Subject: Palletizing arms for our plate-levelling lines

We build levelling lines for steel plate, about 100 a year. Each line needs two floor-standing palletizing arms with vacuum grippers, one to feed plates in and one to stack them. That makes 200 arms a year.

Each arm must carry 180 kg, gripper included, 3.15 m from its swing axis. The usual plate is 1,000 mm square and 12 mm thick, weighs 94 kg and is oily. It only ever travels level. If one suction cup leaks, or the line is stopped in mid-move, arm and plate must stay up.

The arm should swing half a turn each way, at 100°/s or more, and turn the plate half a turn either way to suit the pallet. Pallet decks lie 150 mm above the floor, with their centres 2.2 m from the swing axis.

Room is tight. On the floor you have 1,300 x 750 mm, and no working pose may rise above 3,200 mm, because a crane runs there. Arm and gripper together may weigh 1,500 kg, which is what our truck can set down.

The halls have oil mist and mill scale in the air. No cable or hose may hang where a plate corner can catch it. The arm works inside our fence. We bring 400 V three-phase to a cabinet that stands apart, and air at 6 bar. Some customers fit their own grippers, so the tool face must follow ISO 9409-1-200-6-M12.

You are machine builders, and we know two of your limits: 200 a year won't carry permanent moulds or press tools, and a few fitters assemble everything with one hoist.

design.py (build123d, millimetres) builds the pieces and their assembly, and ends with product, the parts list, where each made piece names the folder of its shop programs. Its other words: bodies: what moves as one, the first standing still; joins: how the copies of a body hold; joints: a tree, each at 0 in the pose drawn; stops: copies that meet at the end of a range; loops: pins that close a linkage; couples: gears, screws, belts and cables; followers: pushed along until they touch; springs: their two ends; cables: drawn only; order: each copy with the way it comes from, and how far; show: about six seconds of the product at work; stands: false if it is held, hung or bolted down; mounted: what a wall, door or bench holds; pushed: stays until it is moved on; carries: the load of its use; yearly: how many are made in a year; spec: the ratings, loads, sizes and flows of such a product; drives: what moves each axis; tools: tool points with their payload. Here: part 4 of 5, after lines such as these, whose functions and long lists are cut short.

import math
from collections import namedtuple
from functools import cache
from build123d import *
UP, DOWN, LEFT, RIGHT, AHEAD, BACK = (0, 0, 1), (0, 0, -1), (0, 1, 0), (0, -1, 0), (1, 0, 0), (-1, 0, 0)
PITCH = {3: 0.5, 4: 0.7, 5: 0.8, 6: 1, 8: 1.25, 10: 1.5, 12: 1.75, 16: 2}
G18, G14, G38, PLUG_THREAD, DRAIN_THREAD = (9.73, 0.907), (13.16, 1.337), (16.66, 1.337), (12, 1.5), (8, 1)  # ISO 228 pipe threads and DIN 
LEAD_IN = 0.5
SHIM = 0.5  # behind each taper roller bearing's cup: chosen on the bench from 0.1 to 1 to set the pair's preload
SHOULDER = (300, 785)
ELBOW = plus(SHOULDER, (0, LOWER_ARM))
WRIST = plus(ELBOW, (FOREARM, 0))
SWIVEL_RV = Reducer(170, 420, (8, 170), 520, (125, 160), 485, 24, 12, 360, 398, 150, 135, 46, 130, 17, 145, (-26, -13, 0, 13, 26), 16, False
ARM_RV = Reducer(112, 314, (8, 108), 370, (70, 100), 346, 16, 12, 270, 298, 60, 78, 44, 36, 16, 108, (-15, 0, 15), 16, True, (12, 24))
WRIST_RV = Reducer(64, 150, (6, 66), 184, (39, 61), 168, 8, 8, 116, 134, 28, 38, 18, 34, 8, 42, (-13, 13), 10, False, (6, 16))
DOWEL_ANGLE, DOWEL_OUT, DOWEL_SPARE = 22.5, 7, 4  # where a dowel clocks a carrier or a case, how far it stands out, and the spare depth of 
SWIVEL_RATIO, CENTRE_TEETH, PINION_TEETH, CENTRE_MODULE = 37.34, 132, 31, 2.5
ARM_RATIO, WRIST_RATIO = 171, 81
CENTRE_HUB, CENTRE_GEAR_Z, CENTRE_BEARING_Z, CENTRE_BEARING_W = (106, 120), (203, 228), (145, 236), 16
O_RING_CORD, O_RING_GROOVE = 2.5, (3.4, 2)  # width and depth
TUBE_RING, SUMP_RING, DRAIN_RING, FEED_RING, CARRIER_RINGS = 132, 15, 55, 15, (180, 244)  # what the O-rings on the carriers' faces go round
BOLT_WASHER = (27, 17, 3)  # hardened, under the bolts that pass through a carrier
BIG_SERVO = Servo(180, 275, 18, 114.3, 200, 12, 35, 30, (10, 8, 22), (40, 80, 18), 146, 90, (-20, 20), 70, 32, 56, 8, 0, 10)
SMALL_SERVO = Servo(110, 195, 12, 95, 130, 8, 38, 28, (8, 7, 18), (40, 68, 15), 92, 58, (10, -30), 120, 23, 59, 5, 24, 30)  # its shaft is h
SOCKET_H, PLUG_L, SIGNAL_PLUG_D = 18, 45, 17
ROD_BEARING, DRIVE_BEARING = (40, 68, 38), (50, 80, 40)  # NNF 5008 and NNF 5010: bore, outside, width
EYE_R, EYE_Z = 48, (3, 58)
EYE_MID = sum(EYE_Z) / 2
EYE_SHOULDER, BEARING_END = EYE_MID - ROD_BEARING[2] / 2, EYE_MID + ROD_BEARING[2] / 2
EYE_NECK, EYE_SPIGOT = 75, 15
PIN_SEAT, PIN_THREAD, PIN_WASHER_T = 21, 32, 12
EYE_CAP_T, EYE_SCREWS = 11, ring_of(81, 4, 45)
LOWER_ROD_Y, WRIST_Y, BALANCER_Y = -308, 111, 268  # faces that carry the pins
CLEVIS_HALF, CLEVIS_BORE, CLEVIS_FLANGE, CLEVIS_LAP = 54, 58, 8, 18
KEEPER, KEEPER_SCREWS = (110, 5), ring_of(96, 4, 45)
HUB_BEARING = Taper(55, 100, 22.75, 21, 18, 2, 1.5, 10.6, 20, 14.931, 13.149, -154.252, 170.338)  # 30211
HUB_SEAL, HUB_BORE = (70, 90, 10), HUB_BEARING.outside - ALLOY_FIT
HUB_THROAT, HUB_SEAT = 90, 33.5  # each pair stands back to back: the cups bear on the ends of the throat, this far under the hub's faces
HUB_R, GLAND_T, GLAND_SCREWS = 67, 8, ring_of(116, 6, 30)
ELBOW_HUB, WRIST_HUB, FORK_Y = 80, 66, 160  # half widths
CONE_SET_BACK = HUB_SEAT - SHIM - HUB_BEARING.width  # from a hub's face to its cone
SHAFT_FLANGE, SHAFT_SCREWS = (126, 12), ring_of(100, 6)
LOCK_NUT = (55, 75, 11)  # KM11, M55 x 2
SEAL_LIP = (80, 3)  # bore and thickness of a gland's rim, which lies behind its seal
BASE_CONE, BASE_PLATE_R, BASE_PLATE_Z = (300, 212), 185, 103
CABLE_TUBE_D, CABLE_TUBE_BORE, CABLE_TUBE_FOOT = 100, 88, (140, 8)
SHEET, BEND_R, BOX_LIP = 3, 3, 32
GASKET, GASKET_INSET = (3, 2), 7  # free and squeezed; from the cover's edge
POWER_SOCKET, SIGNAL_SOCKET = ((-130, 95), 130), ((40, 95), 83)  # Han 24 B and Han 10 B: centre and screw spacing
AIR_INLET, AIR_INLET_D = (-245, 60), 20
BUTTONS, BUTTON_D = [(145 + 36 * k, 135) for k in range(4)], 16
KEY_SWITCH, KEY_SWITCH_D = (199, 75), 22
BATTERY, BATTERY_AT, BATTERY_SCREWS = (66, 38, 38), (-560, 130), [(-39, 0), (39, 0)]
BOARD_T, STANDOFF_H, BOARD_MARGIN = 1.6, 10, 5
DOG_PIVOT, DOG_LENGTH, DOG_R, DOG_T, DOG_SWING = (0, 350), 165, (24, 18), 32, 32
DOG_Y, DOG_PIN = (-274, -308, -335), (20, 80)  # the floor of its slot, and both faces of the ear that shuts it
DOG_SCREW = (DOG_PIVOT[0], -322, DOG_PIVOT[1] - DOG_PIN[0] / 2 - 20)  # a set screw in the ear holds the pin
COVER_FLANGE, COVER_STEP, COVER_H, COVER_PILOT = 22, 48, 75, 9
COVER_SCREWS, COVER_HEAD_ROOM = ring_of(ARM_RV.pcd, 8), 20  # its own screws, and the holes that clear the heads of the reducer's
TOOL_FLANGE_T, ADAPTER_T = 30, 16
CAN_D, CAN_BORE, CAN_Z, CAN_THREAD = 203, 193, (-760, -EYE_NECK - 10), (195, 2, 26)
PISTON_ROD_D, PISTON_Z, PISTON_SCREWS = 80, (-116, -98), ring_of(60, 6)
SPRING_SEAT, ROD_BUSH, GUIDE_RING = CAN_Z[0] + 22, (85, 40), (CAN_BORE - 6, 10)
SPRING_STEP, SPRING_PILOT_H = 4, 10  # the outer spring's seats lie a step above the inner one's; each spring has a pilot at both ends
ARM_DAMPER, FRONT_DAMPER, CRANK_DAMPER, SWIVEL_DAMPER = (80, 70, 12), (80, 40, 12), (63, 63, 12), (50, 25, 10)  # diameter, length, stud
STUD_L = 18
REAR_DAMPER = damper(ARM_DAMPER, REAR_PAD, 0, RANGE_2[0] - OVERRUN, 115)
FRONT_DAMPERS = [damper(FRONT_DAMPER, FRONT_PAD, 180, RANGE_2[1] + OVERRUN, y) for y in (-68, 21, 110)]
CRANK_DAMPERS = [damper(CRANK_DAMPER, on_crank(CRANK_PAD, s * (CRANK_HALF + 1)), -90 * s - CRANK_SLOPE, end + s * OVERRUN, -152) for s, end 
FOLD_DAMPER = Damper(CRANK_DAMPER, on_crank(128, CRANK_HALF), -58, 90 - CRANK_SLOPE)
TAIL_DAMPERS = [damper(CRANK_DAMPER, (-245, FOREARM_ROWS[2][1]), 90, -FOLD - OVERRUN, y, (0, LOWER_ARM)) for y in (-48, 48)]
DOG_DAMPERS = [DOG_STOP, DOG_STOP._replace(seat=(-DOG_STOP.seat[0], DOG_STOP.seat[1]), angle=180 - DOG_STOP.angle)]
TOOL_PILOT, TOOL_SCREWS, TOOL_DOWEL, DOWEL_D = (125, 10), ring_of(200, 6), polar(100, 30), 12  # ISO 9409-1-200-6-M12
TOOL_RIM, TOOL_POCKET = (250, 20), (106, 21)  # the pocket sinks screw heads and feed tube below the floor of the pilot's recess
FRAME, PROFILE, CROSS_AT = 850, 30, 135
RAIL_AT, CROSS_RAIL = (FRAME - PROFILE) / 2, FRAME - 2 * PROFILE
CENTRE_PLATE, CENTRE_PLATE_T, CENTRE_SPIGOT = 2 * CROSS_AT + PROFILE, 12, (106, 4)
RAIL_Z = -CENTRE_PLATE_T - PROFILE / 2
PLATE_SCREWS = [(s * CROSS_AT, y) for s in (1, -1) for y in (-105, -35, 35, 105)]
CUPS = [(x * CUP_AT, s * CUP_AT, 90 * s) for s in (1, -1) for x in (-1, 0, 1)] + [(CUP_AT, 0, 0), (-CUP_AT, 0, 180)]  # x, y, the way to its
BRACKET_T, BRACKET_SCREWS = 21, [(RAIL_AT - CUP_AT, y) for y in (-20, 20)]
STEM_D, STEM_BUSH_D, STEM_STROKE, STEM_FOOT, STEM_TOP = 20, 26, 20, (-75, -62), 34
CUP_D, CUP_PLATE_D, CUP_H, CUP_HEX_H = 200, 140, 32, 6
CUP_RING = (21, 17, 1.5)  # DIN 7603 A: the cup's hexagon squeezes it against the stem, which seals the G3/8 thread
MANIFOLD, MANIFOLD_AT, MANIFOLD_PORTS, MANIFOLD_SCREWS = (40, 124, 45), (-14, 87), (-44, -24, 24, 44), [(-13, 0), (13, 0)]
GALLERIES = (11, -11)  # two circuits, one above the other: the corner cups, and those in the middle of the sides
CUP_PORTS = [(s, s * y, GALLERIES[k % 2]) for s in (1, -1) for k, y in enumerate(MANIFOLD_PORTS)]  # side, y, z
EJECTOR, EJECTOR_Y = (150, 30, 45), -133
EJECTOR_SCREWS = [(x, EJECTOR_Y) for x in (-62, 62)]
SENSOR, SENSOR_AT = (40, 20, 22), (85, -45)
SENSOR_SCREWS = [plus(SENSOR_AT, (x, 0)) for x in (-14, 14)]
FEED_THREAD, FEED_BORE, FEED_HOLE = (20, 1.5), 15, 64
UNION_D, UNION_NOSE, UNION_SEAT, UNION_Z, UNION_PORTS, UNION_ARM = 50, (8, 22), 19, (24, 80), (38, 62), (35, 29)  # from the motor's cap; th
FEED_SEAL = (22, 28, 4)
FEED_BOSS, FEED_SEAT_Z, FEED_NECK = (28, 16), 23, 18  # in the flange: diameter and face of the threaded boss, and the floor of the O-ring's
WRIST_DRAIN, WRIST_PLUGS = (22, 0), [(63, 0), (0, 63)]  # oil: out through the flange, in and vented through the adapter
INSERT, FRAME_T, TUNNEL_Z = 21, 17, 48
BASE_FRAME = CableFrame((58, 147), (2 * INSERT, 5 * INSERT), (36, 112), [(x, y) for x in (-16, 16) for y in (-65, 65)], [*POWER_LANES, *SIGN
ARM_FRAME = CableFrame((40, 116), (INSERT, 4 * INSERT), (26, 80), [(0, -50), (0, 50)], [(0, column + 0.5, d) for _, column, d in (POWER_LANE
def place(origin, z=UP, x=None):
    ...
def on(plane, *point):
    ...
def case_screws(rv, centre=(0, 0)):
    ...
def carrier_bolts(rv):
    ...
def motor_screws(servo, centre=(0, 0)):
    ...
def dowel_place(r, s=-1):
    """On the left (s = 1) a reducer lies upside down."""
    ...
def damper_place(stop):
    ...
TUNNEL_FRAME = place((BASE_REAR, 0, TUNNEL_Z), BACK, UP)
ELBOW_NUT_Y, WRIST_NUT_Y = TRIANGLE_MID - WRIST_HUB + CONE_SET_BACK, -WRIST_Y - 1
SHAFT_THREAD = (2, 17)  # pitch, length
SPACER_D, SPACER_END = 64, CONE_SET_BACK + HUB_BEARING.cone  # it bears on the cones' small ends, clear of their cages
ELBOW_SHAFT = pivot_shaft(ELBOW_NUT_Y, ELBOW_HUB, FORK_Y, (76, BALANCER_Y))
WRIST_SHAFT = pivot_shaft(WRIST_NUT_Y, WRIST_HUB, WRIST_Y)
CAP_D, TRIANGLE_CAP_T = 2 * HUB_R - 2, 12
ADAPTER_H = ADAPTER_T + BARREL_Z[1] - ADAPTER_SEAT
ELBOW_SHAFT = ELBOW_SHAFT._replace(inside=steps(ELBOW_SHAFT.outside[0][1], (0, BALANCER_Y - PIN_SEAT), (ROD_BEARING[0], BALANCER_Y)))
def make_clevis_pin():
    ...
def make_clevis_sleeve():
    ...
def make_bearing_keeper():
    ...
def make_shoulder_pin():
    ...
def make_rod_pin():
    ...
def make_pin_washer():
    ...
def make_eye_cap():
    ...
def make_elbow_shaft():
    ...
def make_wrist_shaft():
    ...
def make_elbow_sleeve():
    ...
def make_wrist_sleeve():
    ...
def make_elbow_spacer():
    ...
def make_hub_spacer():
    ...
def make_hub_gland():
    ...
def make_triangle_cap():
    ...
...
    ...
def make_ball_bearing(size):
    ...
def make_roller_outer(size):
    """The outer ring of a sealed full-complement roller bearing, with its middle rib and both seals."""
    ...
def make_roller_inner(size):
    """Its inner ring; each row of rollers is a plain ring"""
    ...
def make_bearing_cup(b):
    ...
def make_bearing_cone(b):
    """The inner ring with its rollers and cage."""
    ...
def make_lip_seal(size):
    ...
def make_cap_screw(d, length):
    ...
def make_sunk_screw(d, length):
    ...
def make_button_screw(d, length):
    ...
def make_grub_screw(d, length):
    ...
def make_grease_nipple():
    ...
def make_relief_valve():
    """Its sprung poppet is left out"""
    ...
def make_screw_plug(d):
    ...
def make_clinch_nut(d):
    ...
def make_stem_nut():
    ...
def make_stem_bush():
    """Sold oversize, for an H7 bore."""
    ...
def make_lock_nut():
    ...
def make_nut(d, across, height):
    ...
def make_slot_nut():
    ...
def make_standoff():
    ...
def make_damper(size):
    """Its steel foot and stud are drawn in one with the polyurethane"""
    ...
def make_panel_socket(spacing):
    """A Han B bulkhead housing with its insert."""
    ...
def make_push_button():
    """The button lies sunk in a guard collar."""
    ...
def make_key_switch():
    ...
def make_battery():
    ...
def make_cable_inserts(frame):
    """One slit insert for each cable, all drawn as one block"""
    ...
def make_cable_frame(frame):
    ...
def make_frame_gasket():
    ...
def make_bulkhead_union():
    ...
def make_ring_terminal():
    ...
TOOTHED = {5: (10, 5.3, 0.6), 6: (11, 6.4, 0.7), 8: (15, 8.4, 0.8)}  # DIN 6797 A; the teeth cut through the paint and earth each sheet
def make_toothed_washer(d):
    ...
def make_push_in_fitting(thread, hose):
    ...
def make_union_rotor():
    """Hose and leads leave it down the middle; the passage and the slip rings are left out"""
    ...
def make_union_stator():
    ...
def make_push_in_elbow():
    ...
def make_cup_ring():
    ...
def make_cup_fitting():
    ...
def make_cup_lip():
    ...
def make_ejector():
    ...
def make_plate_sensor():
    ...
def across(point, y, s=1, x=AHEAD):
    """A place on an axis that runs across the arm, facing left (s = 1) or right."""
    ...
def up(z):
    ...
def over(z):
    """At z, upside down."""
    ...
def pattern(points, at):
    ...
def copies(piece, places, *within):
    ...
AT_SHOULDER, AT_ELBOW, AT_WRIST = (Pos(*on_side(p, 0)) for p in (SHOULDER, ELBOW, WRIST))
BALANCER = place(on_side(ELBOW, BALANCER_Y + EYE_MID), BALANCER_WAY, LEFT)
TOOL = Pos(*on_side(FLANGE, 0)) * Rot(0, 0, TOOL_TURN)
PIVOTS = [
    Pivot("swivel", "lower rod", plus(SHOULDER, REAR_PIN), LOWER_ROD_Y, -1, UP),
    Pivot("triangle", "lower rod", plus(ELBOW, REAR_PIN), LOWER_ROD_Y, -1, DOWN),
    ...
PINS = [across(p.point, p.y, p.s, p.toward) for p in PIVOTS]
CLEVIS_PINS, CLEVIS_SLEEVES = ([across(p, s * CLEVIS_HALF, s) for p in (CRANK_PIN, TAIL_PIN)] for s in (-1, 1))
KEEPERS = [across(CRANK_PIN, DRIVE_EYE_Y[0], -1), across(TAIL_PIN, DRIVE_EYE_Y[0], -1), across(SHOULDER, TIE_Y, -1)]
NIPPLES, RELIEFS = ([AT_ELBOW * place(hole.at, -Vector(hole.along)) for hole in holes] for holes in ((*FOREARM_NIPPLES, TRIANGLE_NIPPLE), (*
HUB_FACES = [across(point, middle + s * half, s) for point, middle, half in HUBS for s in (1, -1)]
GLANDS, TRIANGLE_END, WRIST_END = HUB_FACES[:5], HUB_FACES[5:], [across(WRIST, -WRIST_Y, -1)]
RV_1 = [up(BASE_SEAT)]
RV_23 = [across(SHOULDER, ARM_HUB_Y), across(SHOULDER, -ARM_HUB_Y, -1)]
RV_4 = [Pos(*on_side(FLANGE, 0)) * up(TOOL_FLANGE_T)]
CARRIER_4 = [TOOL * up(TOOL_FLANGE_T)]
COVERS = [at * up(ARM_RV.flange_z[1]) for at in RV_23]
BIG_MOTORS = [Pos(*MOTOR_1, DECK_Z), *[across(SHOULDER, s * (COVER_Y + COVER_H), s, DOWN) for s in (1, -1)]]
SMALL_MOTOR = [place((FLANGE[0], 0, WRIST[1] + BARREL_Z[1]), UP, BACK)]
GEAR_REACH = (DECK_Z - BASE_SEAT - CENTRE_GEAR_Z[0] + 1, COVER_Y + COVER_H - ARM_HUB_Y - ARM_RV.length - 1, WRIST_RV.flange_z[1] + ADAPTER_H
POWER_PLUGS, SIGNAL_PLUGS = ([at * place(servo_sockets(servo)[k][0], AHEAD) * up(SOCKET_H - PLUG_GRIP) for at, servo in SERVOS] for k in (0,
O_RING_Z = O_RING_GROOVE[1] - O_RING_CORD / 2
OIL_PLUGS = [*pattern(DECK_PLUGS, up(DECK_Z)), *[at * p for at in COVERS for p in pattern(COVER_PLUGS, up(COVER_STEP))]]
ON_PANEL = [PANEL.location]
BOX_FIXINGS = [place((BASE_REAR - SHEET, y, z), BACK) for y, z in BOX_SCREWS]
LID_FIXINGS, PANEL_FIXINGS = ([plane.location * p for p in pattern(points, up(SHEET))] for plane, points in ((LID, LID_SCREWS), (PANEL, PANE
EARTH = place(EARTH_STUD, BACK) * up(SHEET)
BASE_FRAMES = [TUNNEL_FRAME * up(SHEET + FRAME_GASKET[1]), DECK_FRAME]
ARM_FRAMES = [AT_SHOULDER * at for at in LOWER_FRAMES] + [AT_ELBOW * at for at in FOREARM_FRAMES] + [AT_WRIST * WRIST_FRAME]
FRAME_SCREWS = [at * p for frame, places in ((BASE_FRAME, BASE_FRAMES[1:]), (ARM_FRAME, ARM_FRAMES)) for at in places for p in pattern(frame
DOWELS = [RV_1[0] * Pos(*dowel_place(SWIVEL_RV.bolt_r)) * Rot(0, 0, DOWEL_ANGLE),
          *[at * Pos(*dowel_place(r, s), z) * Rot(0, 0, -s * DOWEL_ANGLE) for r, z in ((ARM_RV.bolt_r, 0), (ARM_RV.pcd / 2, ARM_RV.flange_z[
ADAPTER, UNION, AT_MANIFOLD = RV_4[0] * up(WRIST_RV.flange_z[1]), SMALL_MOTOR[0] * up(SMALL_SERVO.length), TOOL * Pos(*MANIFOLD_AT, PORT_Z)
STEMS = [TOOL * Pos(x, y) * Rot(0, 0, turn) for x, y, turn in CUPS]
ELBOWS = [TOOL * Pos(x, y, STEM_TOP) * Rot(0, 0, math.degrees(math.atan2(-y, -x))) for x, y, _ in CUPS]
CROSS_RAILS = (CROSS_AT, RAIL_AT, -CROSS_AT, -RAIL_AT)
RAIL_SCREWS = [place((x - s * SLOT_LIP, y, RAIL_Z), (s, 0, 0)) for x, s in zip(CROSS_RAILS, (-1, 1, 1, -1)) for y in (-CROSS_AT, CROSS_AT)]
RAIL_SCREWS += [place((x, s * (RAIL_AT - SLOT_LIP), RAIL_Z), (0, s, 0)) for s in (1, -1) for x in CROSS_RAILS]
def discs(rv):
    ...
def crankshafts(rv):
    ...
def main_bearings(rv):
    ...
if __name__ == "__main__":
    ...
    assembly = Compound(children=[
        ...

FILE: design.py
        *copies(make_screw_plug(DRAIN_THREAD[0]), [ADAPTER], *pattern(WRIST_PLUGS, up(ADAPTER_H))),  # Filler plug
        TOOL * make_tool_flange(),  # Tool flange-1
        TOOL * up(TOOL_FLANGE_T - O_RING_Z) * make_o_ring(DRAIN_RING),  # Drain O-ring-1
        TOOL * Pos(*WRIST_DRAIN) * over(TOOL_POCKET[1]) * make_screw_plug(DRAIN_THREAD[0]),  # Drain plug-1
        TOOL * make_feed_tube(),  # Feed tube-1
        TOOL * up(FEED_SEAT_Z + O_RING_CORD / 2) * make_o_ring(FEED_RING),  # Feed tube O-ring-1
        TOOL * over(FEED_BOSS[1]) * make_nut(FEED_THREAD[0], 24, 3),  # Feed tube nut-1
        *copies(make_lip_seal(FEED_SEAL), SMALL_MOTOR, over(FEED_SEAL[2] - SMALL_SERVO.shaft_l), up(SMALL_SERVO.length - FEED_SEAL[2])),  # Feed tube seal
        UNION * make_union_rotor(),  # Union rotor-1
        UNION * make_union_stator(),  # Union stator-1
        UNION * Pos(-UNION_ARM[0], 0, UNION_ARM[1]) * make_cap_screw(5, 35),  # Union screw-1
        *copies(make_diamond_pin(*ARM_RV.dowel), DOWELS, over(DOWEL_OUT)),  # Reducer dowel
        CARRIER_4[0] * Pos(*dowel_place(WRIST_RV.bolt_r)) * over(DOWEL_OUT) * make_dowel(*WRIST_RV.dowel),  # Wrist dowel-1

        *copies(make_reducer_case(SWIVEL_RV), RV_1),  # Swivel reducer case
        *copies(make_reducer_carrier(SWIVEL_RV, CABLE_TUBE_D + 1), RV_1),  # Swivel reducer carrier
        *copies(make_cycloid_disc(SWIVEL_RV), RV_1, *discs(SWIVEL_RV)),  # Swivel reducer disc
        *copies(make_crankshaft(SWIVEL_RV), RV_1, *crankshafts(SWIVEL_RV)),  # Swivel reducer crankshaft
        *copies(make_main_bearing(SWIVEL_RV), RV_1, *main_bearings(SWIVEL_RV)),  # Swivel reducer bearing
        *copies(make_lip_seal(reducer_seal(SWIVEL_RV)), RV_1, up(SWIVEL_RV.case_z[0] + LEAD_IN)),  # Swivel reducer seal
        *copies(make_centre_gear(), RV_1),  # Centre gear
        *copies(make_ball_bearing((CENTRE_HUB[1], SWIVEL_RV.bore, CENTRE_BEARING_W)), RV_1, *map(up, CENTRE_BEARING_Z)),  # Centre gear bearing
        *copies(make_o_ring(SWIVEL_RV.case_d), RV_1, up(SWIVEL_RV.flange_z[1] - O_RING_Z)),  # Swivel O-ring
        *copies(make_cap_screw(12, 50), RV_1, *pattern(case_screws(SWIVEL_RV), over(SWIVEL_RV.flange_z[0]))),  # Swivel case screw
        *copies(make_cap_screw(16, 60), pattern(carrier_bolts(SWIVEL_RV), over(BASE_PLATE_Z))),  # Swivel carrier bolt
        *copies(make_input_gear(BIG_SERVO, CENTRE_MODULE * PINION_TEETH, GEAR_REACH[0]), BIG_MOTORS[:1]),  # Swivel input gear
        *copies(make_cap_screw(8, 55), BIG_MOTORS[:1], over(-GEAR_REACH[0])),  # Swivel gear screw

        *copies(make_reducer_case(ARM_RV), RV_23),  # Arm reducer case
        *copies(make_reducer_carrier(ARM_RV), RV_23),  # Arm reducer carrier
        *copies(make_cycloid_disc(ARM_RV), RV_23, *discs(ARM_RV)),  # Arm reducer disc
        *copies(make_crankshaft(ARM_RV), RV_23, *crankshafts(ARM_RV)),  # Arm reducer crankshaft
        *copies(make_main_bearing(ARM_RV), RV_23, *main_bearings(ARM_RV)),  # Arm reducer bearing
        *copies(make_lip_seal(reducer_seal(ARM_RV)), RV_23, up(ARM_RV.case_z[0] + LEAD_IN)),  # Arm reducer seal
        *copies(make_o_ring(ARM_RV.case_d), RV_23, up(ARM_RV.flange_z[1] - O_RING_Z)),  # Arm O-ring
        *copies(make_cap_screw(12, 55), COVERS, *pattern(case_screws(ARM_RV), up(0))),  # Arm case screw
        *copies(make_cap_screw(8, 35), COVERS, *pattern(COVER_SCREWS, up(COVER_FLANGE))),  # Shoulder cover screw
        *copies(make_o_ring(CARRIER_RINGS[0]), RV_23, up(O_RING_Z)),  # Inner carrier O-ring
        *copies(make_o_ring(CARRIER_RINGS[1]), RV_23, up(O_RING_Z)),  # Outer carrier O-ring
        *copies(sleeve(*BOLT_WASHER), RV_23, *pattern(carrier_bolts(ARM_RV), up(ARM_RV.length))),  # Arm bolt washer
        *copies(make_cap_screw(16, 140), RV_23, *pattern(carrier_bolts(ARM_RV), up(ARM_RV.length + BOLT_WASHER[2]))),  # Arm carrier bolt
        *copies(make_input_gear(BIG_SERVO, ARM_RV.pinion_d, GEAR_REACH[1]), BIG_MOTORS[1:]),  # Arm input gear
        *copies(make_cap_screw(8, 50), BIG_MOTORS[1:], over(-GEAR_REACH[1])),  # Arm gear screw

        *copies(make_reducer_case(WRIST_RV), RV_4),  # Wrist reducer case
        *copies(make_reducer_carrier(WRIST_RV, WRIST_RV.bore), CARRIER_4),  # Wrist reducer carrier
        *copies(make_cycloid_disc(WRIST_RV), CARRIER_4, *discs(WRIST_RV)),  # Wrist reducer disc
        *copies(make_crankshaft(WRIST_RV), CARRIER_4, *crankshafts(WRIST_RV)),  # Wrist reducer crankshaft
        *copies(make_main_bearing(WRIST_RV), RV_4, *main_bearings(WRIST_RV)),  # Wrist reducer bearing
        *copies(make_lip_seal(reducer_seal(WRIST_RV)), RV_4, up(WRIST_RV.case_z[0] + LEAD_IN)),  # Wrist reducer seal
        *copies(make_o_ring(WRIST_RV.case_d), RV_4, up(WRIST_RV.flange_z[1] - O_RING_Z)),  # Wrist O-ring
        *copies(make_cap_screw(8, 55), RV_4, *pattern(case_screws(WRIST_RV), over(WRIST_RV.flange_z[0]))),  # Wrist case screw
        *copies(make_cap_screw(10, 25), [TOOL], *pattern(carrier_bolts(WRIST_RV), over(TOOL_POCKET[1]))),  # Wrist carrier bolt
        *copies(make_input_gear(SMALL_SERVO, WRIST_RV.pinion_d, GEAR_REACH[2]), SMALL_MOTOR),  # Wrist input gear
        *copies(make_grub_screw(SMALL_SERVO.gear_screw, 8), SMALL_MOTOR, on_key(SMALL_SERVO) * up(8)),  # Wrist gear screw

        *copies(make_servo_housing(BIG_SERVO), BIG_MOTORS),  # Main motor housing
        *copies(make_servo_stator(BIG_SERVO), BIG_MOTORS),  # Main motor stator
        *copies(make_servo_rotor(BIG_SERVO), BIG_MOTORS),  # Main motor rotor
        *copies(make_ball_bearing(BIG_SERVO.bearing), BIG_MOTORS, *map(up, servo_levels(BIG_SERVO)[:2])),  # Main motor bearing
        *copies(make_servo_brake(BIG_SERVO), BIG_MOTORS),  # Main motor brake
        *copies(make_servo_encoder(BIG_SERVO), BIG_MOTORS),  # Main motor encoder
        *copies(make_servo_cap(BIG_SERVO), BIG_MOTORS),  # Main motor cap
        *copies(make_key(BIG_SERVO), BIG_MOTORS),  # Main motor key
        *copies(make_o_ring(BIG_SERVO.spigot), BIG_MOTORS, up(O_RING_Z)),  # Main motor O-ring
        *copies(make_cap_screw(12, 35), BIG_MOTORS, *pattern(motor_screws(BIG_SERVO), up(BIG_SERVO.flange_t))),  # Main motor screw
        *copies(make_motor_plug(BIG_SERVO.plug_d), POWER_PLUGS[:3]),  # Main power plug
        *copies(make_servo_housing(SMALL_SERVO), SMALL_MOTOR),  # Wrist motor housing
        *copies(make_servo_stator(SMALL_SERVO), SMALL_MOTOR),  # Wrist motor stator
        *copies(make_servo_rotor(SMALL_SERVO), SMALL_MOTOR),  # Wrist motor rotor
        *copies(make_ball_bearing(SMALL_SERVO.bearing), SMALL_MOTOR, *map(up, servo_levels(SMALL_SERVO)[:2])),  # Wrist motor bearing
        *copies(make_servo_brake(SMALL_SERVO), SMALL_MOTOR),  # Wrist motor brake
        *copies(make_servo_encoder(SMALL_SERVO), SMALL_MOTOR),  # Wrist motor encoder
        *copies(make_servo_cap(SMALL_SERVO), SMALL_MOTOR),  # Wrist motor cap
        *copies(make_key(SMALL_SERVO), SMALL_MOTOR),  # Wrist motor key
        *copies(make_o_ring(SMALL_SERVO.spigot), SMALL_MOTOR, up(O_RING_Z)),  # Wrist motor O-ring
        *copies(make_cap_screw(8, 25), SMALL_MOTOR, *pattern(motor_screws(SMALL_SERVO), up(SMALL_SERVO.flange_t))),  # Wrist motor screw
        *copies(make_motor_plug(SMALL_SERVO.plug_d), POWER_PLUGS[3:]),  # Wrist power plug
        *copies(make_motor_plug(SIGNAL_PLUG_D), SIGNAL_PLUGS),  # Signal plug
        *copies(make_screw_plug(PLUG_THREAD[0]), OIL_PLUGS),  # Oil plug

        across(DOG_PIVOT, (DOG_Y[0] + DOG_Y[1] + DOG_T) / 2, -1, DOWN) * make_stop_dog(),  # Stop dog-1
        across(DOG_PIVOT, DOG_Y[2]) * make_dowel(*DOG_PIN),  # Dog pin-1
        place(DOG_SCREW, DOWN) * make_grub_screw(6, 20),  # Dog screw-1
        *copies(make_damper(SWIVEL_DAMPER), map(damper_place, DOG_DAMPERS)),  # Swivel damper
        damper_place(REAR_DAMPER) * make_damper(ARM_DAMPER),  # Damper-1
        *copies(make_damper(FRONT_DAMPER), map(damper_place, FRONT_DAMPERS)),  # Front damper
        *copies(make_damper(CRANK_DAMPER), map(damper_place, CRANK_DAMPERS)),  # Crank damper
        *copies(make_damper(CRANK_DAMPER), [AT_SHOULDER], *map(damper_place, [FOLD_DAMPER, *TAIL_DAMPERS])),  # Fold damper

        across(ELBOW, 0) * make_elbow_shaft(),  # Elbow shaft-1
        across(WRIST, 0) * make_wrist_shaft(),  # Wrist shaft-1
        *copies(make_cap_screw(10, 30), [across(ELBOW, FORK_Y), across(WRIST, WRIST_Y)], *pattern(SHAFT_SCREWS, up(SHAFT_FLANGE[1]))),  # Shaft screw
        *copies(make_bearing_cup(HUB_BEARING), HUB_FACES, up(SHIM - HUB_SEAT)),  # Hub bearing cup
        *copies(make_bearing_cone(HUB_BEARING), HUB_FACES, up(SHIM - HUB_SEAT)),  # Hub bearing cone
        *copies(sleeve(HUB_BORE - 0.1, 80, SHIM), HUB_FACES, up(-HUB_SEAT)),  # Hub shim
        *copies(make_grease_nipple(), NIPPLES),  # Grease nipple
        *copies(make_relief_valve(), RELIEFS),  # Relief valve
        *copies(make_elbow_spacer(), HUB_FACES[:1], over(-SPACER_END)),  # Elbow spacer
        *copies(make_hub_spacer(), HUB_FACES[2::2], over(-SPACER_END)),  # Hub spacer
        HUB_FACES[1] * up(-CONE_SET_BACK) * make_elbow_sleeve(),  # Elbow sleeve-1
        HUB_FACES[3] * up(-CONE_SET_BACK) * make_wrist_sleeve(),  # Wrist sleeve-1
        *copies(make_hub_gland(), GLANDS),  # Hub gland
        *copies(make_lip_seal(HUB_SEAL), GLANDS, over(GLAND_T - SEAL_LIP[1])),  # Hub seal
        *copies(make_lock_nut(), [across(ELBOW, ELBOW_NUT_Y, -1), across(WRIST, WRIST_NUT_Y, -1)]),  # Lock nut
        *copies(make_triangle_cap(), TRIANGLE_END),  # Triangle cap
        *copies(make_wrist_cap(), WRIST_END),  # Wrist cap
        *copies(make_sunk_screw(5, 20), GLANDS + [TRIANGLE_END[0] * up(TRIANGLE_CAP_T - GLAND_T)] + WRIST_END, *pattern(GLAND_SCREWS, up(GLAND_T))),  # Gland screw

        *copies(make_roller_outer(DRIVE_BEARING), KEEPERS, over(0)),  # Drive bearing outer
        *copies(make_roller_inner(DRIVE_BEARING), KEEPERS, over(0)),  # Drive bearing inner
        *copies(make_bearing_keeper(), KEEPERS),  # Bearing keeper
        *copies(make_sunk_screw(5, 16), KEEPERS, *pattern(KEEPER_SCREWS, up(KEEPER[1]))),  # Keeper screw
        across(SHOULDER, 0) * make_shoulder_pin(),  # Shoulder pin-1
        *copies(make_clevis_pin(), CLEVIS_PINS),  # Clevis pin
        *copies(make_sunk_screw(5, 20), CLEVIS_PINS, *pattern(EYE_SCREWS, up(CLEVIS_FLANGE))),  # Clevis screw
        *copies(make_clevis_sleeve(), CLEVIS_SLEEVES),  # Clevis sleeve
        *copies(make_sunk_screw(16, 45), CLEVIS_SLEEVES),  # Sleeve screw

        *copies(make_rod_eye(), PINS),  # Rod eye
        PINS[0] * place((EYE_NECK, 0, EYE_MID), AHEAD) * make_lower_rod_tube(),  # Lower rod tube-1
        PINS[2] * place((EYE_NECK, 0, EYE_MID), AHEAD) * make_upper_rod_tube(),  # Upper rod tube-1
        *copies(make_rod_pin(), PINS),  # Rod pin
        *copies(make_roller_outer(ROD_BEARING), PINS, up(EYE_SHOULDER)),  # Rod bearing outer
        *copies(make_roller_inner(ROD_BEARING), PINS, up(EYE_SHOULDER)),  # Rod bearing inner
        *copies(make_pin_washer(), PINS, up(BEARING_END)),  # Pin washer

        *copies(make_sunk_screw(16, 110), PINS, up(BEARING_END + PIN_WASHER_T)),  # Pin screw
        *copies(make_eye_cap(), PINS, up(EYE_Z[1])),  # Eye cap
        *copies(make_sunk_screw(5, 20), PINS, *pattern(EYE_SCREWS, up(EYE_Z[1] + EYE_CAP_T))),  # Eye screw

        BALANCER * make_balancer_can(),  # Balancer can-1
        BALANCER * make_balancer_head(),  # Balancer head-1
        *copies(make_screw_plug(PLUG_THREAD[0]), [BALANCER], *pattern(JACK_HOLES, up(-EYE_NECK))),  # Jack plug
        BALANCER * make_balancer_gland(),  # Balancer gland-1
        BALANCER * up(GLAND_FACE + 2) * sleeve(ROD_BUSH[0], PISTON_ROD_D, ROD_BUSH[1]),  # Balancer bush-1
        BALANCER * make_piston_rod(),  # Piston rod-1
        BALANCER * make_piston(),  # Piston-1
        *copies(make_guide_ring(), [BALANCER * up(RING_Z)], Rot(), Rot(0, 0, 180)),  # Guide ring
        *copies(make_sunk_screw(10, 50), [BALANCER], *pattern(PISTON_SCREWS, up(PISTON_Z[1]))),  # Piston screw
        BALANCER * up(SPRING_SEAT) * make_spring_guide(),  # Spring guide-1
        BALANCER * up(SPRING_SEAT + SPRING_STEP) * make_outer_spring(),  # Outer spring-1
        BALANCER * up(SPRING_SEAT) * make_inner_spring(),  # Inner spring-1

        Location() * make_rear_box(),  # Rear box-1
        Location() * make_box_rim(),  # Box rim-1
        *copies(make_clinch_nut(5), LID_FIXINGS + PANEL_FIXINGS, over(-2 * SHEET - GASKET[1])),  # Box nut
        *copies(make_toothed_washer(8), BOX_FIXINGS),  # Box washer
        *copies(make_cap_screw(8, 14), BOX_FIXINGS, up(TOOTHED[8][2])),  # Box screw
        EARTH * make_ring_terminal(),  # Earth terminal-1
        EARTH * up(1) * make_toothed_washer(6),  # Toothed washer-1
        EARTH * up(1 + TOOTHED[6][2]) * make_cap_screw(6, 16),  # Earth screw-1
        LID_SEAT.location * make_lid_gasket(),  # Lid gasket-1
        PANEL_SEAT.location * make_panel_gasket(),  # Panel gasket-1
        LID.location * make_box_lid(),  # Box lid-1
        *copies(make_connector_plate(), ON_PANEL),  # Connector plate
        *copies(make_toothed_washer(5), LID_FIXINGS + PANEL_FIXINGS),  # Cover washer
        *copies(make_button_screw(5, 12), LID_FIXINGS, up(TOOTHED[5][2])),  # Lid screw
        *copies(make_button_screw(5, 12), PANEL_FIXINGS, up(TOOTHED[5][2])),  # Panel screw
        *copies(make_panel_socket(POWER_SOCKET[1]), ON_PANEL, Pos(*POWER_SOCKET[0], SHEET)),  # Power socket
        *copies(make_panel_socket(SIGNAL_SOCKET[1]), ON_PANEL, Pos(*SIGNAL_SOCKET[0], SHEET)),  # Signal socket
        *copies(make_clinch_nut(4), ON_PANEL, *pattern(SOCKET_SCREWS, over(0))),  # Socket nut
        *copies(make_cap_screw(4, 10), ON_PANEL, *pattern(SOCKET_SCREWS, up(SHEET + 4))),  # Socket screw
        *copies(make_push_button(), ON_PANEL, *pattern(BUTTONS, up(SHEET))),  # Release button
        *copies(make_nut(BUTTON_D, 19, 2.5), ON_PANEL, *pattern(BUTTONS, over(0))),  # Button nut
        *copies(make_key_switch(), ON_PANEL, Pos(*KEY_SWITCH, SHEET)),  # Key switch
        *copies(make_nut(KEY_SWITCH_D, 27, 3), ON_PANEL, Pos(*KEY_SWITCH) * over(0)),  # Key switch nut
        *copies(make_bulkhead_union(), ON_PANEL, Pos(*AIR_INLET, SHEET)),  # Air inlet
        *copies(make_nut(AIR_INLET_D, 24, 3), ON_PANEL, Pos(*AIR_INLET) * over(0)),  # Air inlet nut
        *copies(make_standoff(), [Pos(*p) for p in STANDOFFS]),  # Standoff
        MEASURE_PLANE.location * make_measurement_board(),  # Measurement board-1
        BRAKE_PLANE.location * make_brake_board(),  # Brake board-1
        *copies(make_cap_screw(3, 6), [Pos(*p) for p in STANDOFFS], up(STANDOFF_H + BOARD_T)),  # Board screw
        Pos(*BATTERY_AT, BOX_FLOOR) * make_battery(),  # Encoder battery-1
        *copies(make_cap_screw(3, 6), [Pos(*BATTERY_AT, BOX_FLOOR)], *pattern(BATTERY_SCREWS, up(3))),  # Battery screw
        TUNNEL_FRAME * up(SHEET) * make_frame_gasket(),  # Frame gasket-1
        *copies(make_cable_frame(BASE_FRAME), BASE_FRAMES),  # Base cable frame
        *copies(make_cable_inserts(BASE_FRAME), BASE_FRAMES),  # Base cable inserts
        *copies(make_cable_frame(ARM_FRAME), ARM_FRAMES),  # Arm cable frame
        *copies(make_cable_inserts(ARM_FRAME), ARM_FRAMES),  # Arm cable inserts
        *copies(make_button_screw(5, 30), BASE_FRAMES[:1], *pattern(BASE_FRAME.screws, up(FRAME_T))),  # Box frame screw
        *copies(make_button_screw(5, 25), FRAME_SCREWS),  # Cable frame screw

        TOOL * make_centre_plate(),  # Centre plate-1
        TOOL * Pos(*TOOL_DOWEL, -10) * make_dowel(DOWEL_D, 24),  # Tool dowel-1
        *copies(make_cap_screw(12, 30), [TOOL], *pattern(TOOL_SCREWS, over(-CENTRE_PLATE_T))),  # Tool screw
        *copies(make_side_rail(), [TOOL], *[Pos(0, s * RAIL_AT, RAIL_Z) for s in (1, -1)]),  # Side rail
        *copies(make_cross_rail(), [TOOL], *[Pos(x, 0, RAIL_Z) * Rot(0, 0, 90) for x in CROSS_RAILS]),  # Cross rail
        *copies(make_short_rail(), [TOOL], *[Pos(s * (CROSS_AT + RAIL_AT) / 2, y, RAIL_Z) for s in (1, -1) for y in (-CROSS_AT, CROSS_AT)]),  # Short rail
        *copies(make_button_screw(8, 20), [TOOL], *RAIL_SCREWS),  # Rail screw
        *copies(make_slot_nut(), [TOOL], *pattern(PLATE_SCREWS, up(RAIL_Z) * Rot(0, 0, 90))),  # Plate nut
        *copies(make_cap_screw(6, 20), [TOOL], *pattern(PLATE_SCREWS, up(0))),  # Plate screw
        *copies(make_cup_bracket(), STEMS, up(-CENTRE_PLATE_T)),  # Cup bracket
        *copies(make_slot_nut(), STEMS, *pattern(BRACKET_SCREWS, up(RAIL_Z) * Rot(0, 0, 90))),  # Bracket nut
        *copies(make_cap_screw(6, 20), STEMS, *pattern(BRACKET_SCREWS, up(0))),  # Bracket screw
        *copies(make_stem_bush(), STEMS, up(BRACKET_T - CENTRE_PLATE_T)),  # Stem bush
        *copies(make_cup_stem(), STEMS),  # Cup stem
        *copies(make_stem_spring(), STEMS, up(STEM_FOOT[1])),  # Stem spring
        *copies(make_stem_nut(), STEMS, up(STEM_SHOULDER)),  # Stem nut
        *copies(make_push_in_elbow(), ELBOWS),  # Stem elbow
        *copies(make_cup_ring(), STEMS, up(STEM_FOOT[0] - CUP_RING[2])),  # Cup sealing ring
        *copies(make_cup_fitting(), STEMS, up(STEM_FOOT[0])),  # Cup fitting
        *copies(make_cup_lip(), STEMS, up(STEM_FOOT[0])),  # Suction cup
        AT_MANIFOLD * make_manifold(),  # Manifold-1
        *copies(make_cap_screw(5, 55), [AT_MANIFOLD], *pattern(MANIFOLD_SCREWS, over(-MANIFOLD[2] / 2))),  # Manifold screw
        *copies(make_push_in_fitting(G18, 8), [AT_MANIFOLD], *[place((s * MANIFOLD[0] / 2, y, z), (s, 0, 0)) for s, y, z in CUP_PORTS]),  # Hose fitting
        *copies(make_push_in_fitting(G14, 10), [AT_MANIFOLD], *[place((0, -MANIFOLD[1] / 2, z), RIGHT) for z in GALLERIES]),  # Vacuum fitting
        TOOL * Pos(0, EJECTOR_Y, -CENTRE_PLATE_T) * make_ejector(),  # Ejector-1
        *copies(make_cap_screw(5, 55), [TOOL], *pattern(EJECTOR_SCREWS, over(-CENTRE_PLATE_T - EJECTOR[2]))),  # Ejector screw
        TOOL * Pos(*SENSOR_AT, -CENTRE_PLATE_T) * make_plate_sensor(),  # Plate sensor-1
        *copies(make_cap_screw(5, 30), [TOOL], *pattern(SENSOR_SCREWS, over(-CENTRE_PLATE_T - SENSOR[2]))),  # Sensor screw
        TOOL * up(STEM_FOOT[0] - CUP_H) * make_steel_plate(),  # Steel plate-1
    ])


# ---- Pieces ----
PAINT, BLACK, STEEL, ALLOY = "#9a9118 paint", "blackened steel", "ground steel", "aluminium"
IRON, S355, C45, CRMO, AL = "ductile iron", "structural steel S355", "steel C45", "alloy steel 42CrMo4", "aluminium 6061-T6"


def made(material, finish, *names, **more):
    return {name: {"folder": name.lower().replace(" ", "_"), "material": material, "finish": finish, **more} for name in names}


def bought(what, material, finish, grams, *threads, **more):
    return {"bought": what, "material": material, "finish": finish, "grams": grams, **({"threads": list(threads)} if threads else {}), **more}


def thread(male, size, start, end):
    ends = [(0, 0, v) if isinstance(v, (int, float)) else v for v in (start, end)]
    return {"male": male, "d": size[0], "pitch": size[1], "from": ends[0], "to": ends[1]}


def o_ring(spigot):
    return {"bought": f"ORING {o_ring_bore(spigot)}x{O_RING_CORD}", "material": "rubber NBR", "finish": "black rubber"}


def reducer_pieces(name, what, rv, grams, gear_grams):
    holes = [] if rv.through else [thread(False, (rv.bolt, PITCH[rv.bolt]), (*p, 0), (*p, 2 * rv.bolt)) for p in carrier_bolts(rv)]
    for_cover = [thread(False, (8, PITCH[8]), (*p, rv.flange_z[1]), (*p, rv.flange_z[1] - 18)) for p in COVER_SCREWS if rv is ARM_RV]
    for_key = [thread(False, (5, PITCH[5]), *[on(Plane(on_key(SMALL_SERVO)), 0, 0, z) for z in (1.5, 7.5)])] * (rv is WRIST_RV)
    return {
        f"{name} reducer case": bought(what, IRON, PAINT, 0.27 * grams, *for_cover),
        f"{name} reducer carrier": bought(what, IRON, BLACK, 0.37 * grams, *holes),
        f"{name} reducer disc": bought(what, "bearing steel 100Cr6", STEEL, 0.1 * grams),
        f"{name} reducer crankshaft": bought(what, "case-hardening steel 16MnCr5", STEEL, 0.036 * grams),
        f"{name} reducer bearing": bought(what, "bearing steel 100Cr6", STEEL, 0.024 * grams),
        f"{name} reducer seal": bought(what, "rubber NBR", "black rubber", 0.004 * grams),
        f"{name} input gear": bought(what, "case-hardening steel 16MnCr5", STEEL, gear_grams, *for_key),
        f"{name} O-ring": o_ring(rv.case_d),
    }


def servo_pieces(name, what, servo, grams, plug):
    sockets = [thread(True, (d - 4, 1), (x + 3, y, z), (x + SOCKET_H, y, z)) for (x, y, z), d in servo_sockets(servo)]
    for_gear = [thread(False, (servo.gear_screw, PITCH[servo.gear_screw]), -servo.shaft_l, 22 - servo.shaft_l)] * (not servo.bore)
    for_union = [thread(False, (5, PITCH[5]), *[(-UNION_ARM[0], 0, servo.length - depth) for depth in (0, 6)])] * bool(servo.bore)
    return {
        f"{name} motor housing": bought(what, "aluminium", PAINT, 0.21 * grams, *sockets),
        f"{name} motor stator": bought(what, "electrical steel and copper", "copper", 0.34 * grams),
        f"{name} motor rotor": bought(what, "steel", STEEL, 0.24 * grams, *for_gear),
        f"{name} motor bearing": bought(what, "bearing steel 100Cr6", STEEL, 0.015 * grams),
        f"{name} motor brake": bought(what, "steel", "zinc steel", 0.14 * grams),
        f"{name} motor encoder": bought(what, "aluminium", "black plastic", 0.01 * grams),
        f"{name} motor cap": bought(what, "aluminium", PAINT, 0.03 * grams, *for_union),
        f"{name} motor key": bought("parallel key DIN 6885 A {} x {} x {}".format(*servo.key), C45, STEEL, round(0.007 * math.prod(servo.key))),
        f"{name} motor O-ring": o_ring(servo.spigot),
        f"{name} power plug": bought(plug, "zinc", "nickel", 4 * servo.plug_d, thread(False, (servo.plug_d - 4, 1), 0, PLUG_GRIP)),
    }


SWIVEL_REDUCER = "hollow cycloidal reducer, RV-500C class, 37.34 to 1, 4900 N m, tilting moment 34300 N m, with centre gear and input gear 132 to 31"
# Cap screws are class 12.9. Every thread without a lock nut or toothed washer is set with thread locker, the balancer's gland too.
SCREWS = {
    "ISO4762": {"Swivel case screw": "M12x50", "Swivel carrier bolt": "M16x60", "Swivel gear screw": "M8x55", "Arm case screw": "M12x55", "Arm carrier bolt": "M16x140", "Arm gear screw": "M8x50",
                "Shoulder cover screw": "M8x35", "Wrist case screw": "M8x55", "Wrist carrier bolt": "M10x25", "Main motor screw": "M12x35", "Wrist motor screw": "M8x25", "Union screw": "M5x35",
                "Shaft screw": "M10x30", "Box screw": "M8x14", "Earth screw": "M6x16", "Socket screw": "M4x10", "Board screw": "M3x6", "Battery screw": "M3x6", "Tool screw": "M12x30",
                "Plate screw": "M6x20", "Bracket screw": "M6x20", "Manifold screw": "M5x55", "Ejector screw": "M5x55", "Sensor screw": "M5x30"},
    "ISO10642": {"Gland screw": "M5x20", "Eye screw": "M5x20", "Clevis screw": "M5x20", "Keeper screw": "M5x16", "Piston screw": "M10x50"},
    "ISO7380": {"Lid screw": "M5x12", "Panel screw": "M5x12", "Rail screw": "M8x20", "Cable frame screw": "M5x25", "Box frame screw": "M5x30"},
}
# At 0.6 bar the cups pull with 12.8 kN. The 94 kg plate, lifted at 11.9 m/s2, takes 2.05 kN of that; the rest holds 6.45 kN sideways on oil, 3.5 times the 1.86 kN of a full swing at full reach.
# A cup that leaks empties its own circuit only. That circuit's switch stops the arm, and the other four cups still hold 1.4 times as much as the same move asks.
SUCTION_CUP = "vacuum suction cup 200 mm, flat, nitrile, with friction tread for oily sheet, 1600 N and 960 N sideways, G3/8 male"
ROTARY_UNION = "rotary union with slip ring and torque arm: one air passage 10 bar, eight circuits 24 V 2 A, 250 rpm, M20x1.5 female"
PIECES = {
    **made(IRON, PAINT, "Base", "Swivel body", "Lower arm", "Crank", "Drive rod"),  # EN-GJS-500-7
    **made("aluminium A356", PAINT, "Forearm", "Triangle", "Wrist housing", "Shoulder cover"),  # the foundry solution treats and ages them to T6 before they are machined
    **made("steel DC01", PAINT, "Rear box", "Box rim", "Box lid", "Connector plate"),
    **made("foam", "black rubber", "Lid gasket", "Panel gasket"),  # closed-cell EPDM
    **made("cast steel", PAINT, "Rod eye"),
    **made(S355, PAINT, "Lower rod tube", "Upper rod tube", "Balancer head", "Piston rod"),
    **made(S355, PAINT, "Balancer can", threads=[thread(False, CAN_THREAD, CAN_Z[0], CAN_Z[0] + CAN_THREAD[2])]),
    **made(AL, PAINT, "Balancer gland", threads=[thread(True, CAN_THREAD, CAN_Z[0] + 5, SPRING_SEAT)]),
    **made(S355, BLACK, "Cable tube"),
    **made(C45, BLACK, "Feed tube", threads=[thread(True, FEED_THREAD, *ends) for ends in FEED_THREADS]),
    **made(CRMO, BLACK, "Rod pin", "Clevis pin", "Clevis sleeve", "Shoulder pin"),
    **{k: v for name, shaft in (("Elbow shaft", ELBOW_SHAFT), ("Wrist shaft", WRIST_SHAFT))
       for k, v in made(CRMO, PAINT, name, threads=[thread(True, (LOCK_NUT[0], SHAFT_THREAD[0]), shaft.outside[0][1], shaft.outside[1][1])]).items()},
    **made(C45, PAINT, "Eye cap", "Triangle cap", "Wrist cap", "Hub gland", "Tool flange", "Stop dog"),
    **made(C45, BLACK, "Pin washer", "Elbow sleeve", "Wrist sleeve", "Elbow spacer", "Hub spacer", "Motor adapter", "Bearing keeper"),
    **made("spring steel", BLACK, "Outer spring", "Inner spring"),
    **made("stainless steel 304", "stainless steel", "Stem spring"),
    **made("stainless steel 303", "stainless steel", "Cup stem"),
    **made("aluminium 6063-T6", ALLOY, "Side rail", "Cross rail", "Short rail"),
    **made(AL, ALLOY, "Centre plate", "Cup bracket", "Manifold", "Piston"),
    **made("FR4", "green plastic", "Measurement board", "Brake board"),
    **made("acetal (POM)", "white plastic", "Spring guide"),
    **reducer_pieces("Swivel", SWIVEL_REDUCER, SWIVEL_RV, 154000, 1400),
    **reducer_pieces("Arm", "cycloidal reducer, RV-450E class, 171 to 1, 4410 N m, with input gear", ARM_RV, 66000, 520),
    **reducer_pieces("Wrist", "cycloidal reducer with a 28 mm through bore, RV-60N class, 81 to 1, 600 N m, with hollow input gear", WRIST_RV, 8900, 170),
    "Centre gear": bought(SWIVEL_REDUCER, "case-hardening steel 16MnCr5", STEEL, 17300),
    "Centre gear bearing": bought(SWIVEL_REDUCER, "bearing steel 100Cr6", STEEL, 600),
    **servo_pieces("Main", "AC servo motor 400 V 7 kW, 33 N m at 2000 rpm, 3000 rpm at most, with shaft seal, 24 V brake of 45 N m and absolute encoder", BIG_SERVO, 27000, "keyed motor power plug, 4 pins, 630 V 40 A"),
    **servo_pieces("Wrist", "hollow-shaft AC servo motor 400 V 1.8 kW, 6 N m at 3000 rpm, 4000 rpm at most, with shaft seal, seal seats at both ends of its 24 mm bore, 24 V brake and absolute encoder", SMALL_SERVO, 7000, "keyed motor power plug, 4 pins, 630 V 20 A"),
    "Signal plug": bought("keyed encoder and brake plug, 8 pins, 60 V 3 A", "zinc", "nickel", 40, thread(False, (SIGNAL_PLUG_D - 4, 1), 0, PLUG_GRIP)),
    **{name: bought("screw plug DIN908 M12x1.5 with captive seal", "steel", "zinc steel", 13, thread(True, PLUG_THREAD, 0, -12)) for name in ("Oil plug", "Jack plug")},
    **{name: bought("screw plug DIN908 M8x1 with captive seal", "steel", "zinc steel", 5, thread(True, DRAIN_THREAD, 0, -8)) for name in ("Drain plug", "Filler plug")},
    "Sump plug": bought("taper screw plug DIN906 M12x1.5, coated with sealant", "steel", "zinc steel", 7, thread(True, PLUG_THREAD, 0, -10)),
    "Grease nipple": bought("grease nipple DIN 71412 A M8x1", "steel", "zinc steel", 4, thread(True, DRAIN_THREAD, 0, -5.5)),
    "Relief valve": bought("grease relief valve M8x1, opens at 0.2 bar", "steel", "zinc steel", 5, thread(True, DRAIN_THREAD, 0, -5.5)),
    **{f"{name} O-ring": o_ring(d) for name, d in zip(("Tube", "Sump", "Drain", "Feed tube", "Inner carrier", "Outer carrier"), (TUBE_RING, SUMP_RING, DRAIN_RING, FEED_RING, *CARRIER_RINGS))},
    "Arm bolt washer": bought("hardened washer 17 x 27 x 3, 45 HRC, for class 12.9 cap screws", "steel", BLACK, 8),
    "Hub shim": bought("shim ring 80 x 100 x 0.5, steel, DIN 988", "steel", STEEL, 11),
    "Reducer dowel": bought("diamond locating pin, hardened, shank 12 m6 x 20, head 11.9 x 8 with 3 mm lands", "steel", STEEL, 22),
    "Wrist dowel": {"bought": "ISO2338 6x16"},
    "Wrist gear screw": bought("socket set screw M5 x 8, cup point", "steel", BLACK, 1, thread(True, (5, PITCH[5]), 0, -8)),
    "Union rotor": bought(ROTARY_UNION, "stainless steel 303", "stainless steel", 220, thread(False, FEED_THREAD, UNION_NOSE[0], UNION_SEAT)),
    "Union stator": bought(ROTARY_UNION, "aluminium", PAINT, 240),
    **{f"{name} cable {part}": bought(f"split cable entry frame with {len(frame.lanes)} slit inserts, strain relief", material, finish, grams) for name, frame, grams in (("Base", BASE_FRAME, 80), ("Arm", ARM_FRAME, 40))
       for part, material, finish in (("frame", "PA6-GF30", "black plastic"), ("inserts", "rubber NBR", "black rubber"))},
    "Box nut": {"bought": "CLINCH M5"},
    "Socket nut": {"bought": "CLINCH M4"},
    "Pin screw": bought("countersunk socket screw M16 x 110, class 10.9", "steel", BLACK, 190, thread(True, (16, PITCH[16]), -10, -110)),
    "Sleeve screw": bought("countersunk socket screw M16 x 45, class 10.9", "steel", BLACK, 85, thread(True, (16, PITCH[16]), -10, -45)),
    "Frame gasket": bought("flat gasket of closed-cell EPDM for a size 24 cable entry frame", "foam", "black rubber", 2),
    "Dog screw": bought("socket set screw M6 x 20, cup point", "steel", BLACK, 3, thread(True, (6, PITCH[6]), 0, -20)),
    "Dog pin": bought("hardened dowel pin 20 m6 x 80 with pulling thread, ISO 8735", "steel", STEEL, 190),
    **{name: bought("stop buffer {} x {}, polyurethane 92 Shore A on a steel foot, stud M{}".format(*size), "rubber", "black rubber", grams, thread(True, (size[2], PITCH[size[2]]), 0, -STUD_L))
       for name, size, grams in (("Damper", ARM_DAMPER, 560), ("Front damper", FRONT_DAMPER, 380), ("Crank damper", CRANK_DAMPER, 330), ("Fold damper", CRANK_DAMPER, 330), ("Swivel damper", SWIVEL_DAMPER, 110))},
    **{f"Hub bearing {ring}": bought("taper roller bearing 30211, 55 x 100 x 22.75", "bearing steel 100Cr6", STEEL, grams) for ring, grams in (("cup", 231), ("cone", 469))},
    **{f"{name} bearing {ring}": bought("sealed double-row cylindrical roller bearing {}, {} x {} x {}, greased for life".format(kind, *size), "bearing steel 100Cr6", STEEL, share * grams)
       for ring, share in (("outer", 0.45), ("inner", 0.55)) for name, kind, size, grams in (("Rod", "NNF 5008", ROD_BEARING, 560), ("Drive", "NNF 5010", DRIVE_BEARING, 760))},
    "Hub seal": bought("rotary shaft seal 70 x 90 x 10, type A, nbr", "rubber NBR", "black rubber", 55),
    "Feed tube seal": bought("rotary shaft seal 22 x 28 x 4, nbr", "rubber NBR", "black rubber", 2),
    "Deck seal": bought("rotary shaft seal 100 x 120 x 12, type A, nbr", "rubber NBR", "black rubber", 90),
    "Lock nut": bought("slotted nut M55x2 with friction ring, sizes of KM11", "steel", BLACK, 160, thread(False, (LOCK_NUT[0], SHAFT_THREAD[0]), 0, LOCK_NUT[2])),
    "Balancer bush": bought("wrapped composite bush 80 x 85 x 40", "steel", "bronze", 190),
    "Guide ring": bought("piston guide ring 193 x 187 x 10, filled PTFE, in halves", "PTFE", "brown plastic", 22),
    "Earth terminal": bought("ring terminal M6, 6 mm2", "copper", "tin", 2),
    **{name: bought(f"toothed lock washer DIN 6797 A {TOOTHED[d][1]}", "spring steel", "zinc steel", grams) for name, d, grams in (("Cover washer", 5, 0.2), ("Toothed washer", 6, 0.3), ("Box washer", 8, 0.7))},
    "Power socket": bought("panel connector Han 24 B, motor power, 690 V 40 A", "aluminium", "grey paint", 380),
    "Signal socket": bought("panel connector Han 10 B with a 24-pin insert, signals, 250 V 10 A", "aluminium", "grey paint", 240),
    "Release button": bought("sealed brake release switch with guard collar for a 16 mm hole, normally open, 24 V 3 A", "stainless steel 304", "stainless steel", 16, thread(True, (BUTTON_D, 1), 0, -22)),
    "Button nut": bought("hex lock nut M16x1, 19 across flats, 2.5 high", "brass", "nickel", 2, thread(False, (BUTTON_D, 1), 0, 2.5)),
    "Key switch": bought("sealed key switch for a 22 mm hole, spring return, key comes out only when off, 24 V 5 A", "zinc", "nickel", 60, thread(True, (KEY_SWITCH_D, 1), 0, -24)),
    "Key switch nut": bought("hex lock nut M22x1, 27 across flats, 3 high", "brass", "nickel", 5, thread(False, (KEY_SWITCH_D, 1), 0, 3)),
    "Encoder battery": bought("primary lithium battery pack 3.6 V 17 Ah, one D cell, with fuse, lead and keyed plug", "ABS", "black plastic", 120),
    "Air inlet": bought("push-in bulkhead union M20x1.5, 10 mm tube, 10 bar", "brass", "nickel", 70, thread(True, (AIR_INLET_D, 1.5), 0, -25)),
    **{name: bought("hex lock nut M20x1.5, 24 across flats, 3 high", "brass", "nickel", 4, thread(False, FEED_THREAD, 0, 3)) for name in ("Air inlet nut", "Feed tube nut")},
    "Standoff": bought("male-female hexagon standoff M3 x 10 + 6, 5.5 across flats, brass", "brass", "nickel", 2, thread(True, (3, PITCH[3]), -0.75, -6), thread(False, (3, PITCH[3]), STANDOFF_H, 4)),
    "Tool dowel": {"bought": "ISO2338 12x24"},
    **{name: bought("T-slot nut for profile, slot 8, M6, sliding, steel", "steel", "zinc steel", 10, thread(False, (6, PITCH[6]), 14.4, 7.3)) for name in ("Plate nut", "Bracket nut")},
    "Stem bush": bought("flanged sintered bush 20 x 26 x 20, flange 32 x 3", "sintered bronze", "bronze", 34),
    "Stem nut": {"bought": "ISO10511 M16x1.5"},
    "Stem elbow": bought("push-in elbow G1/8, 8 mm tube, swivelling, 10 bar", "brass", "nickel", 14, thread(True, G18, 0, -6)),
    "Hose fitting": bought("push-in pneumatic fitting G1/8, 8 mm tube, straight, 10 bar", "brass", "nickel", 14, thread(True, G18, 0, -6)),
    "Vacuum fitting": bought("push-in pneumatic fitting G1/4, 10 mm tube, straight, 10 bar", "brass", "nickel", 22, thread(True, G14, 0, -6)),
    "Cup sealing ring": bought("sealing ring DIN 7603 A 17 x 21 x 1.5", "aluminium", ALLOY, 0.5),
    "Cup fitting": bought(SUCTION_CUP, "aluminium", ALLOY, 220, thread(True, G38, 0, 9.5)),
    "Suction cup": bought(SUCTION_CUP, "rubber NBR", "grey rubber", 420),
    "Ejector": bought("twin compact vacuum ejector 24 V 6 W with suction and blow-off valves; each circuit has a 1.5 mm nozzle, a check valve, a filter and a vacuum switch", "aluminium", "dark grey plastic", 560),
    "Plate sensor": bought("diffuse photoelectric sensor 24 V 1 W, 100 mm", "ABS", "black plastic", 30),
    "Steel plate": {"bought": "steel plate 1000 x 1000 x 12, the work", "material": "mild steel S235", "finish": "#7d7d85 paint", "prop": True},
    **{name: {"bought": f"{standard} {size}"} for standard, sizes in SCREWS.items() for name, size in sizes.items()},
}


# ---- Bodies and joins ----
def n(name, count=1, batch=0):
    """The names of one batch of copies."""
    return [f"{name}-{batch * count + k + 1}" for k in range(count)]


def each(*names):
    return [f"{name}-1" for name in names]


Drive = namedtuple("Drive", "joint fixed moving reducer k rv motor m at axis ratio rated peak speed")
DRIVES = [
    Drive("axis 1", "swivel", "base", "Swivel", 0, SWIVEL_RV, "Main", 0, BIG_MOTORS[0], UP, None, 4200, 9900, 113),
    Drive("axis 2", "swivel", "lower arm", "Arm", 0, ARM_RV, "Main", 1, BIG_MOTORS[1], LEFT, ARM_RATIO, 4400, 11000, 105),
    Drive("axis 3", "swivel", "crank", "Arm", 1, ARM_RV, "Main", 2, BIG_MOTORS[2], LEFT, ARM_RATIO, 4400, 11000, 105),
    Drive("axis 4", "wrist", "tool", "Wrist", 0, WRIST_RV, "Wrist", 0, SMALL_MOTOR[0], UP, WRIST_RATIO, 400, 1150, 280),
]


def of_reducer(drive, part, count=1):
    return n(f"{drive.reducer} {part}", count, drive.k)


def of_motor(drive, part, count=1):
    return n(f"{drive.motor} {part}", count, drive.m)


def case_side(drive):
    return of_reducer(drive, "reducer case") + of_reducer(drive, "reducer bearing", 2) + of_reducer(drive, "reducer seal")


def carrier_side(drive):
    # The crankshafts turn and the discs orbit inside the carrier; here they move as one with it
    return of_reducer(drive, "reducer carrier") + of_reducer(drive, "reducer disc", 2) + of_reducer(drive, "reducer crankshaft", 3)


def case_fixings(drive):
    return of_reducer(drive, "case screw", drive.rv.screws)


def carrier_fixings(drive):
    return of_reducer(drive, "carrier bolt", 3 * len(drive.rv.bolt_angles))


def stator_side(drive):
    return [copy for part in ("housing", "stator", "brake", "encoder", "cap") for copy in of_motor(drive, f"motor {part}")] + of_motor(drive, "motor bearing", 2)


def gland(k):
    return n("Hub gland", 1, k) + n("Hub seal", 1, k) + n("Gland screw", 6, k) + n("Hub shim", 1, k) + n("Hub bearing cup", 1, k)


def kept_bearing(k):
    return n("Drive bearing outer", 1, k) + n("Bearing keeper", 1, k) + n("Keeper screw", 4, k)


def clevis(k):
    return n("Drive bearing inner", 1, k) + n("Clevis pin", 1, k) + n("Clevis screw", 4, k) + n("Clevis sleeve", 1, k) + n("Sleeve screw", 1, k)


def cable_frames(name, count, k):
    return n(f"{name} cable frame", count, k) + n(f"{name} cable inserts", count, k)

def bodies():
    parts = {
        "base": each("Base", "Centre gear bearing"),
        "swivel": each("Swivel body", "Dog pin", "Dog screw", "Deck seal", "Damper") + n("Shoulder cover", 2) + n("Shoulder cover screw", 16) + n("Oil plug", 6) + n("Front damper", len(FRONT_DAMPERS)) + n("Crank damper", 2)
        + ["Centre gear bearing-2", "Reducer dowel-4", "Reducer dowel-5"] + cable_frames("Base", 1, 1) + n("Cable frame screw", 4),
        "centre gear": each("Centre gear"),
        "stop dog": each("Stop dog"),
        "lower arm": each("Lower arm", "Elbow shaft", "Elbow spacer", "Elbow sleeve", "Lock nut", "Inner carrier O-ring", "Outer carrier O-ring") + n("Shaft screw", 6) + n("Hub bearing cone", 2) + n("Hub bearing cone", 2, 2)
        + ["Hub spacer-2", "Reducer dowel-2", "Fold damper-2", "Fold damper-3"] + n("Arm bolt washer", 9) + kept_bearing(2) + cable_frames("Arm", 2, 0) + n("Cable frame screw", 4, 1),
        "crank": each("Crank", "Shoulder pin", "Fold damper") + ["Inner carrier O-ring-2", "Outer carrier O-ring-2", "Reducer dowel-3", "Drive bearing inner-3"] + n("Arm bolt washer", 9, 1) + clevis(0),
        "drive rod": each("Drive rod") + kept_bearing(0) + kept_bearing(1),
        "forearm": each("Forearm") + [copy for k in range(4) for copy in gland(k)] + clevis(1) + n("Grease nipple", 2) + n("Relief valve", 2) + cable_frames("Arm", 2, 1) + n("Cable frame screw", 4, 2),
        "triangle": each("Triangle", "Triangle cap") + gland(4) + ["Hub bearing cup-6", "Hub shim-6", "Grease nipple-3", "Relief valve-3"] + n("Gland screw", 6, 5),
        "lower rod": each("Lower rod tube") + n("Rod eye", 2),
        "upper rod": each("Upper rod tube") + n("Rod eye", 2, 1),
        "wrist": each("Wrist housing", "Wrist shaft", "Hub spacer", "Wrist sleeve", "Wrist cap", "Motor adapter", "Union stator", "Union screw") + ["Lock nut-2"] + n("Filler plug", 2) + n("Shaft screw", 6, 1)
        + n("Hub bearing cone", 2, 1) + n("Gland screw", 6, 6) + cable_frames("Arm", 1, 4) + n("Cable frame screw", 2, 6) + ["Feed tube seal-2"],
        "balancer can": each("Balancer can", "Balancer head", "Balancer gland", "Balancer bush", "Spring guide", "Outer spring", "Inner spring") + ["Rod eye-5"] + n("Jack plug", 2),
        "balancer rod": each("Piston rod", "Piston") + n("Guide ring", 2) + n("Piston screw", 6) + ["Rod eye-6"],
        "tool": each("Tool flange", "Centre plate", "Tool dowel", "Manifold", "Ejector", "Plate sensor", "Drain O-ring", "Drain plug", "Wrist dowel", "Feed tube", "Feed tube O-ring", "Feed tube nut", "Union rotor") + [copy for name, count in (
            ("Tool screw", 6), ("Side rail", 2), ("Cross rail", 4), ("Short rail", 4), ("Rail screw", 16), ("Plate nut", 8), ("Plate screw", 8), ("Cup bracket", 8), ("Bracket nut", 16), ("Bracket screw", 16),
            ("Stem bush", 8), ("Stem spring", 8), ("Manifold screw", 2), ("Hose fitting", 8), ("Vacuum fitting", 2), ("Ejector screw", 2), ("Sensor screw", 2)) for copy in n(name, count)],
        # Each stem slides by itself, and only vacuum holds the plate; here all are one body
        "cups": [copy for name in ("Cup stem", "Stem nut", "Stem elbow", "Cup sealing ring", "Cup fitting", "Suction cup") for copy in n(name, len(CUPS))] + each("Steel plate"),
    }
    for k, drive in enumerate(DRIVES):
        parts[drive.fixed] += case_side(drive) + case_fixings(drive) + of_reducer(drive, "O-ring") + stator_side(drive)
        parts[drive.fixed] += of_motor(drive, "motor O-ring") + of_motor(drive, "motor screw", 4) + of_motor(drive, "power plug") + n("Signal plug", 1, k)
        parts[drive.moving] += carrier_side(drive) + carrier_fixings(drive)
        parts[f"rotor {k + 1}"] = of_motor(drive, "motor rotor") + of_motor(drive, "motor key") + of_reducer(drive, "input gear") + of_reducer(drive, "gear screw")
    parts["rotor 4"] += each("Feed tube seal")
    for k, pivot in enumerate(PIVOTS):
        parts[pivot.host_body] += n("Rod pin", 1, k) + n("Rod bearing inner", 1, k) + n("Pin washer", 1, k) + n("Pin screw", 1, k)
        parts[pivot.eye_body] += n("Rod bearing outer", 1, k) + n("Eye cap", 1, k) + n("Eye screw", 4, k)
    return parts
